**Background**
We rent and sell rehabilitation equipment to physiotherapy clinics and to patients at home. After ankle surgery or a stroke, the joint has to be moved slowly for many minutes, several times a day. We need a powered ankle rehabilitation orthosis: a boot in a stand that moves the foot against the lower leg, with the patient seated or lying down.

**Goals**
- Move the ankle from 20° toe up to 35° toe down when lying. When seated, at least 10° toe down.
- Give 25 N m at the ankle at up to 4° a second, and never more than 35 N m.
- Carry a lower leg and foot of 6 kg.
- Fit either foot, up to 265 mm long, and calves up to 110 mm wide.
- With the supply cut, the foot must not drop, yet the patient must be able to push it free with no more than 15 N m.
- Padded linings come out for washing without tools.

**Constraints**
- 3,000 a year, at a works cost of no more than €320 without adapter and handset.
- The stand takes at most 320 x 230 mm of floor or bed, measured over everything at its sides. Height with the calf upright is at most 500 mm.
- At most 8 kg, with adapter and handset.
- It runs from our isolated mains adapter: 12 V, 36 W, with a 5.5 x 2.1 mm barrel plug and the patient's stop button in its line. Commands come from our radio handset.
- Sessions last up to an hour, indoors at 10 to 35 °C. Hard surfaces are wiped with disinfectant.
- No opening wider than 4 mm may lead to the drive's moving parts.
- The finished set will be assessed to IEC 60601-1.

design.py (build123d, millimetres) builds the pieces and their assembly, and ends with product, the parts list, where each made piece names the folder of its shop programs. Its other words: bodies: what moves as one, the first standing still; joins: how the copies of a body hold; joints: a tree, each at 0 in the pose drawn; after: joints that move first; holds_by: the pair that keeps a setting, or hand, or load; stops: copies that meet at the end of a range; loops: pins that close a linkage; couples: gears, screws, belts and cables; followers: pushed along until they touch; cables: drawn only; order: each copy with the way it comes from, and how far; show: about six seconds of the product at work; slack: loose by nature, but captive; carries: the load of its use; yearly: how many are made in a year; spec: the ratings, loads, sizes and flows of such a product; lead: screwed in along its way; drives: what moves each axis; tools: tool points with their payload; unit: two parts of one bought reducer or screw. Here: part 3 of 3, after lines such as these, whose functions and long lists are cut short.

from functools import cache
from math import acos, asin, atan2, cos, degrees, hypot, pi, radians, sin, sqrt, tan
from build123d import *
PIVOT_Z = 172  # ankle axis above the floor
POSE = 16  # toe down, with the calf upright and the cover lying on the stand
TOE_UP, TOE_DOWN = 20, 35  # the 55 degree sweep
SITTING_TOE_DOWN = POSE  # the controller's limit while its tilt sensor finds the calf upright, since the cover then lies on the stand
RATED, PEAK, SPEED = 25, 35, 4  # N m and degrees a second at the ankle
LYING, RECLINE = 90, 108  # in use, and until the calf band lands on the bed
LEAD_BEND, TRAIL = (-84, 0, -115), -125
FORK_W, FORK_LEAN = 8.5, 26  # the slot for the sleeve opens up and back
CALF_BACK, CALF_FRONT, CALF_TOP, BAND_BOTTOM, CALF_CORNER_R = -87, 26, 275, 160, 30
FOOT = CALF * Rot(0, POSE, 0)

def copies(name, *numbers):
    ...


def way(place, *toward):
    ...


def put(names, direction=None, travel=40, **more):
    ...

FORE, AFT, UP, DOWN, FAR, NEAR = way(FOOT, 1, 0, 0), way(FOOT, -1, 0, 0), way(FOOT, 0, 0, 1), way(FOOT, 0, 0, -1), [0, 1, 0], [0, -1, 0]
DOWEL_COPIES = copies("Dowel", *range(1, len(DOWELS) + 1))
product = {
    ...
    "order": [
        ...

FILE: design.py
        {"group": "board", "steps": [
            put("Control board-1"), put(["End switch-1", "Switch lever-1"], DOWN), put(["End switch-2", "Switch lever-2"], DOWN), put(["Supply socket-1", "Motor socket-1", "Encoder socket-1", "Mat socket-1"], DOWN)]},
        {"group": "cover", "steps": [put("Sole cover-1"), put("Contact mat-1", DOWN), put("Grommet-1", UP)]},
        # Dowels place rail and housing; the nut's flange is screwed on last, once the nut has found its place on the screw.
        # The front buffer waits on the screw while the end block goes on, and is then pushed into its seat.
        {"group": "foot", "steps": [
            put("Foot cradle-1"), put("Pivot bush-1", NEAR), put("Pivot bush-2", FAR), put(["Dial-1", "Warning label-1"], NEAR), put("Dial-2", FAR),
            put(copies("Standoff", 1, 2, 3, 4), UP), put(DOWEL_COPIES, DOWN), put(["Guide rail-1", "Guide carriage-1"], DOWN), put(copies("Rail screw", 1, 4), DOWN),
            put("Rail screw-2", DOWN, aside={"Guide carriage-1": way(FOOT, 10, 0, 0)}), put("Rail screw-3", DOWN, aside={"Guide carriage-1": way(FOOT, -35, 0, 0)}),
            put("@board", DOWN), put(copies("Board screw", 1, 2, 3, 4), DOWN),
            put("@drive", DOWN, 50), put(copies("Housing screw", 1, 2, 3, 4), UP), put(copies("Slider screw", 1, 2, 3, 4), DOWN), put(copies("Nut screw", 1, 2, 3, 4), FORE),
            put("Buffer-2", FORE, 15), put("End block-1", DOWN, aside={"Buffer-2": way(FOOT, -5, 0, 0)}), put(copies("Block screw", 1, 2), UP),
            put(["Power plug-2", "Encoder plug-1", "Mat plug-1"], DOWN), put("Power plug-1", FAR, 15),
            put("@cover", DOWN, 70), put(copies("Cover screw", 1, 2, 3, 4), DOWN, 50), put("Foot wrap-1", UP, 140)]},
        {"group": "link", "steps": [put("Link-1"), put(copies("Bush", 1, 2), FAR)]},
        {"group": "heel", "steps": [put("Heel cushion-2"), put("Heel stud-1", AFT), put("Stud washer-1", FORE), put("Stud screw-1", FORE), put("Heel cushion-1", FORE), put("Heel cup-1", FORE)]},
        {"group": "boot", "steps": [
            put("Calf shell-1"), put("Lever pin-1", FAR, 20), put("Calf pad-1", [1, 0, 0], 130), put("@foot", FORE, 150), put("Pivot pin-1", FAR, 50), put("Pivot pin-2", NEAR, 50),
            put("Stand sleeve-1", NEAR), put("Stand sleeve-2", FAR), put("Lock nut-1", NEAR), put("Lock nut-2", FAR),
            put("@link", FAR), put(copies("E-clip", 1, 2), [-1, 0, 0], 15), put("Link guard-1", FAR, 50), put(copies("Guard screw", 1, 2, 3), FAR), put("Warning label-2", FAR),
            put("@heel", AFT, 140), put("Toe flap-2", UP), put("Toe flap-1", UP), put(["Instep strap-1", "Forefoot strap-1"], in_place="threaded"),
            put(copies("Strap ring", 1, 2), [1, 0, 0]), put(copies("Ring loop", 1, 2), in_place="threaded"), put(copies("Shin strap", 1, 2), in_place="threaded")]},
        put("Stand-1"), put(copies("Stand pad", 1, 2, 3, 4), [0, 0, -1]), put(copies("Bumper", 1, 2), [0, 0, 1]),
        put("@boot", [-sin(radians(FORK_LEAN)), 0, cos(radians(FORK_LEAN))], 220), put("DC socket-1", [-1, 0, 0]),
    ],
    "carries": [{"on": ["Foot cradle-1"], "newtons": 200}],
    "spec": {
        "grams": 7400,
        "size": [None, None, PIVOT_Z + CALF_TOP], "volts": 12, "watts": 36,
        "loads": [{"joint": "ankle", "newton_metres": RATED}],
    },
    "show": [{"move": {"recline": recline, "ankle": ankle, "lead": trail}, "seconds": seconds} for recline, ankle, trail, seconds in (
        (0, POSE, -45, 0.6), (0, POSE - SITTING_TOE_DOWN, 0, 0.6),
        (30, 0, -95, 0.5), (LYING, 0, TRAIL, 0.7), (LYING, POSE + TOE_UP, TRAIL, 1.1), (LYING, POSE - TOE_DOWN, TRAIL, 1.6), (LYING, 0, TRAIL, 0.6), (30, 0, -95, 0.6), (0, 0, 0, 0.4))],
}
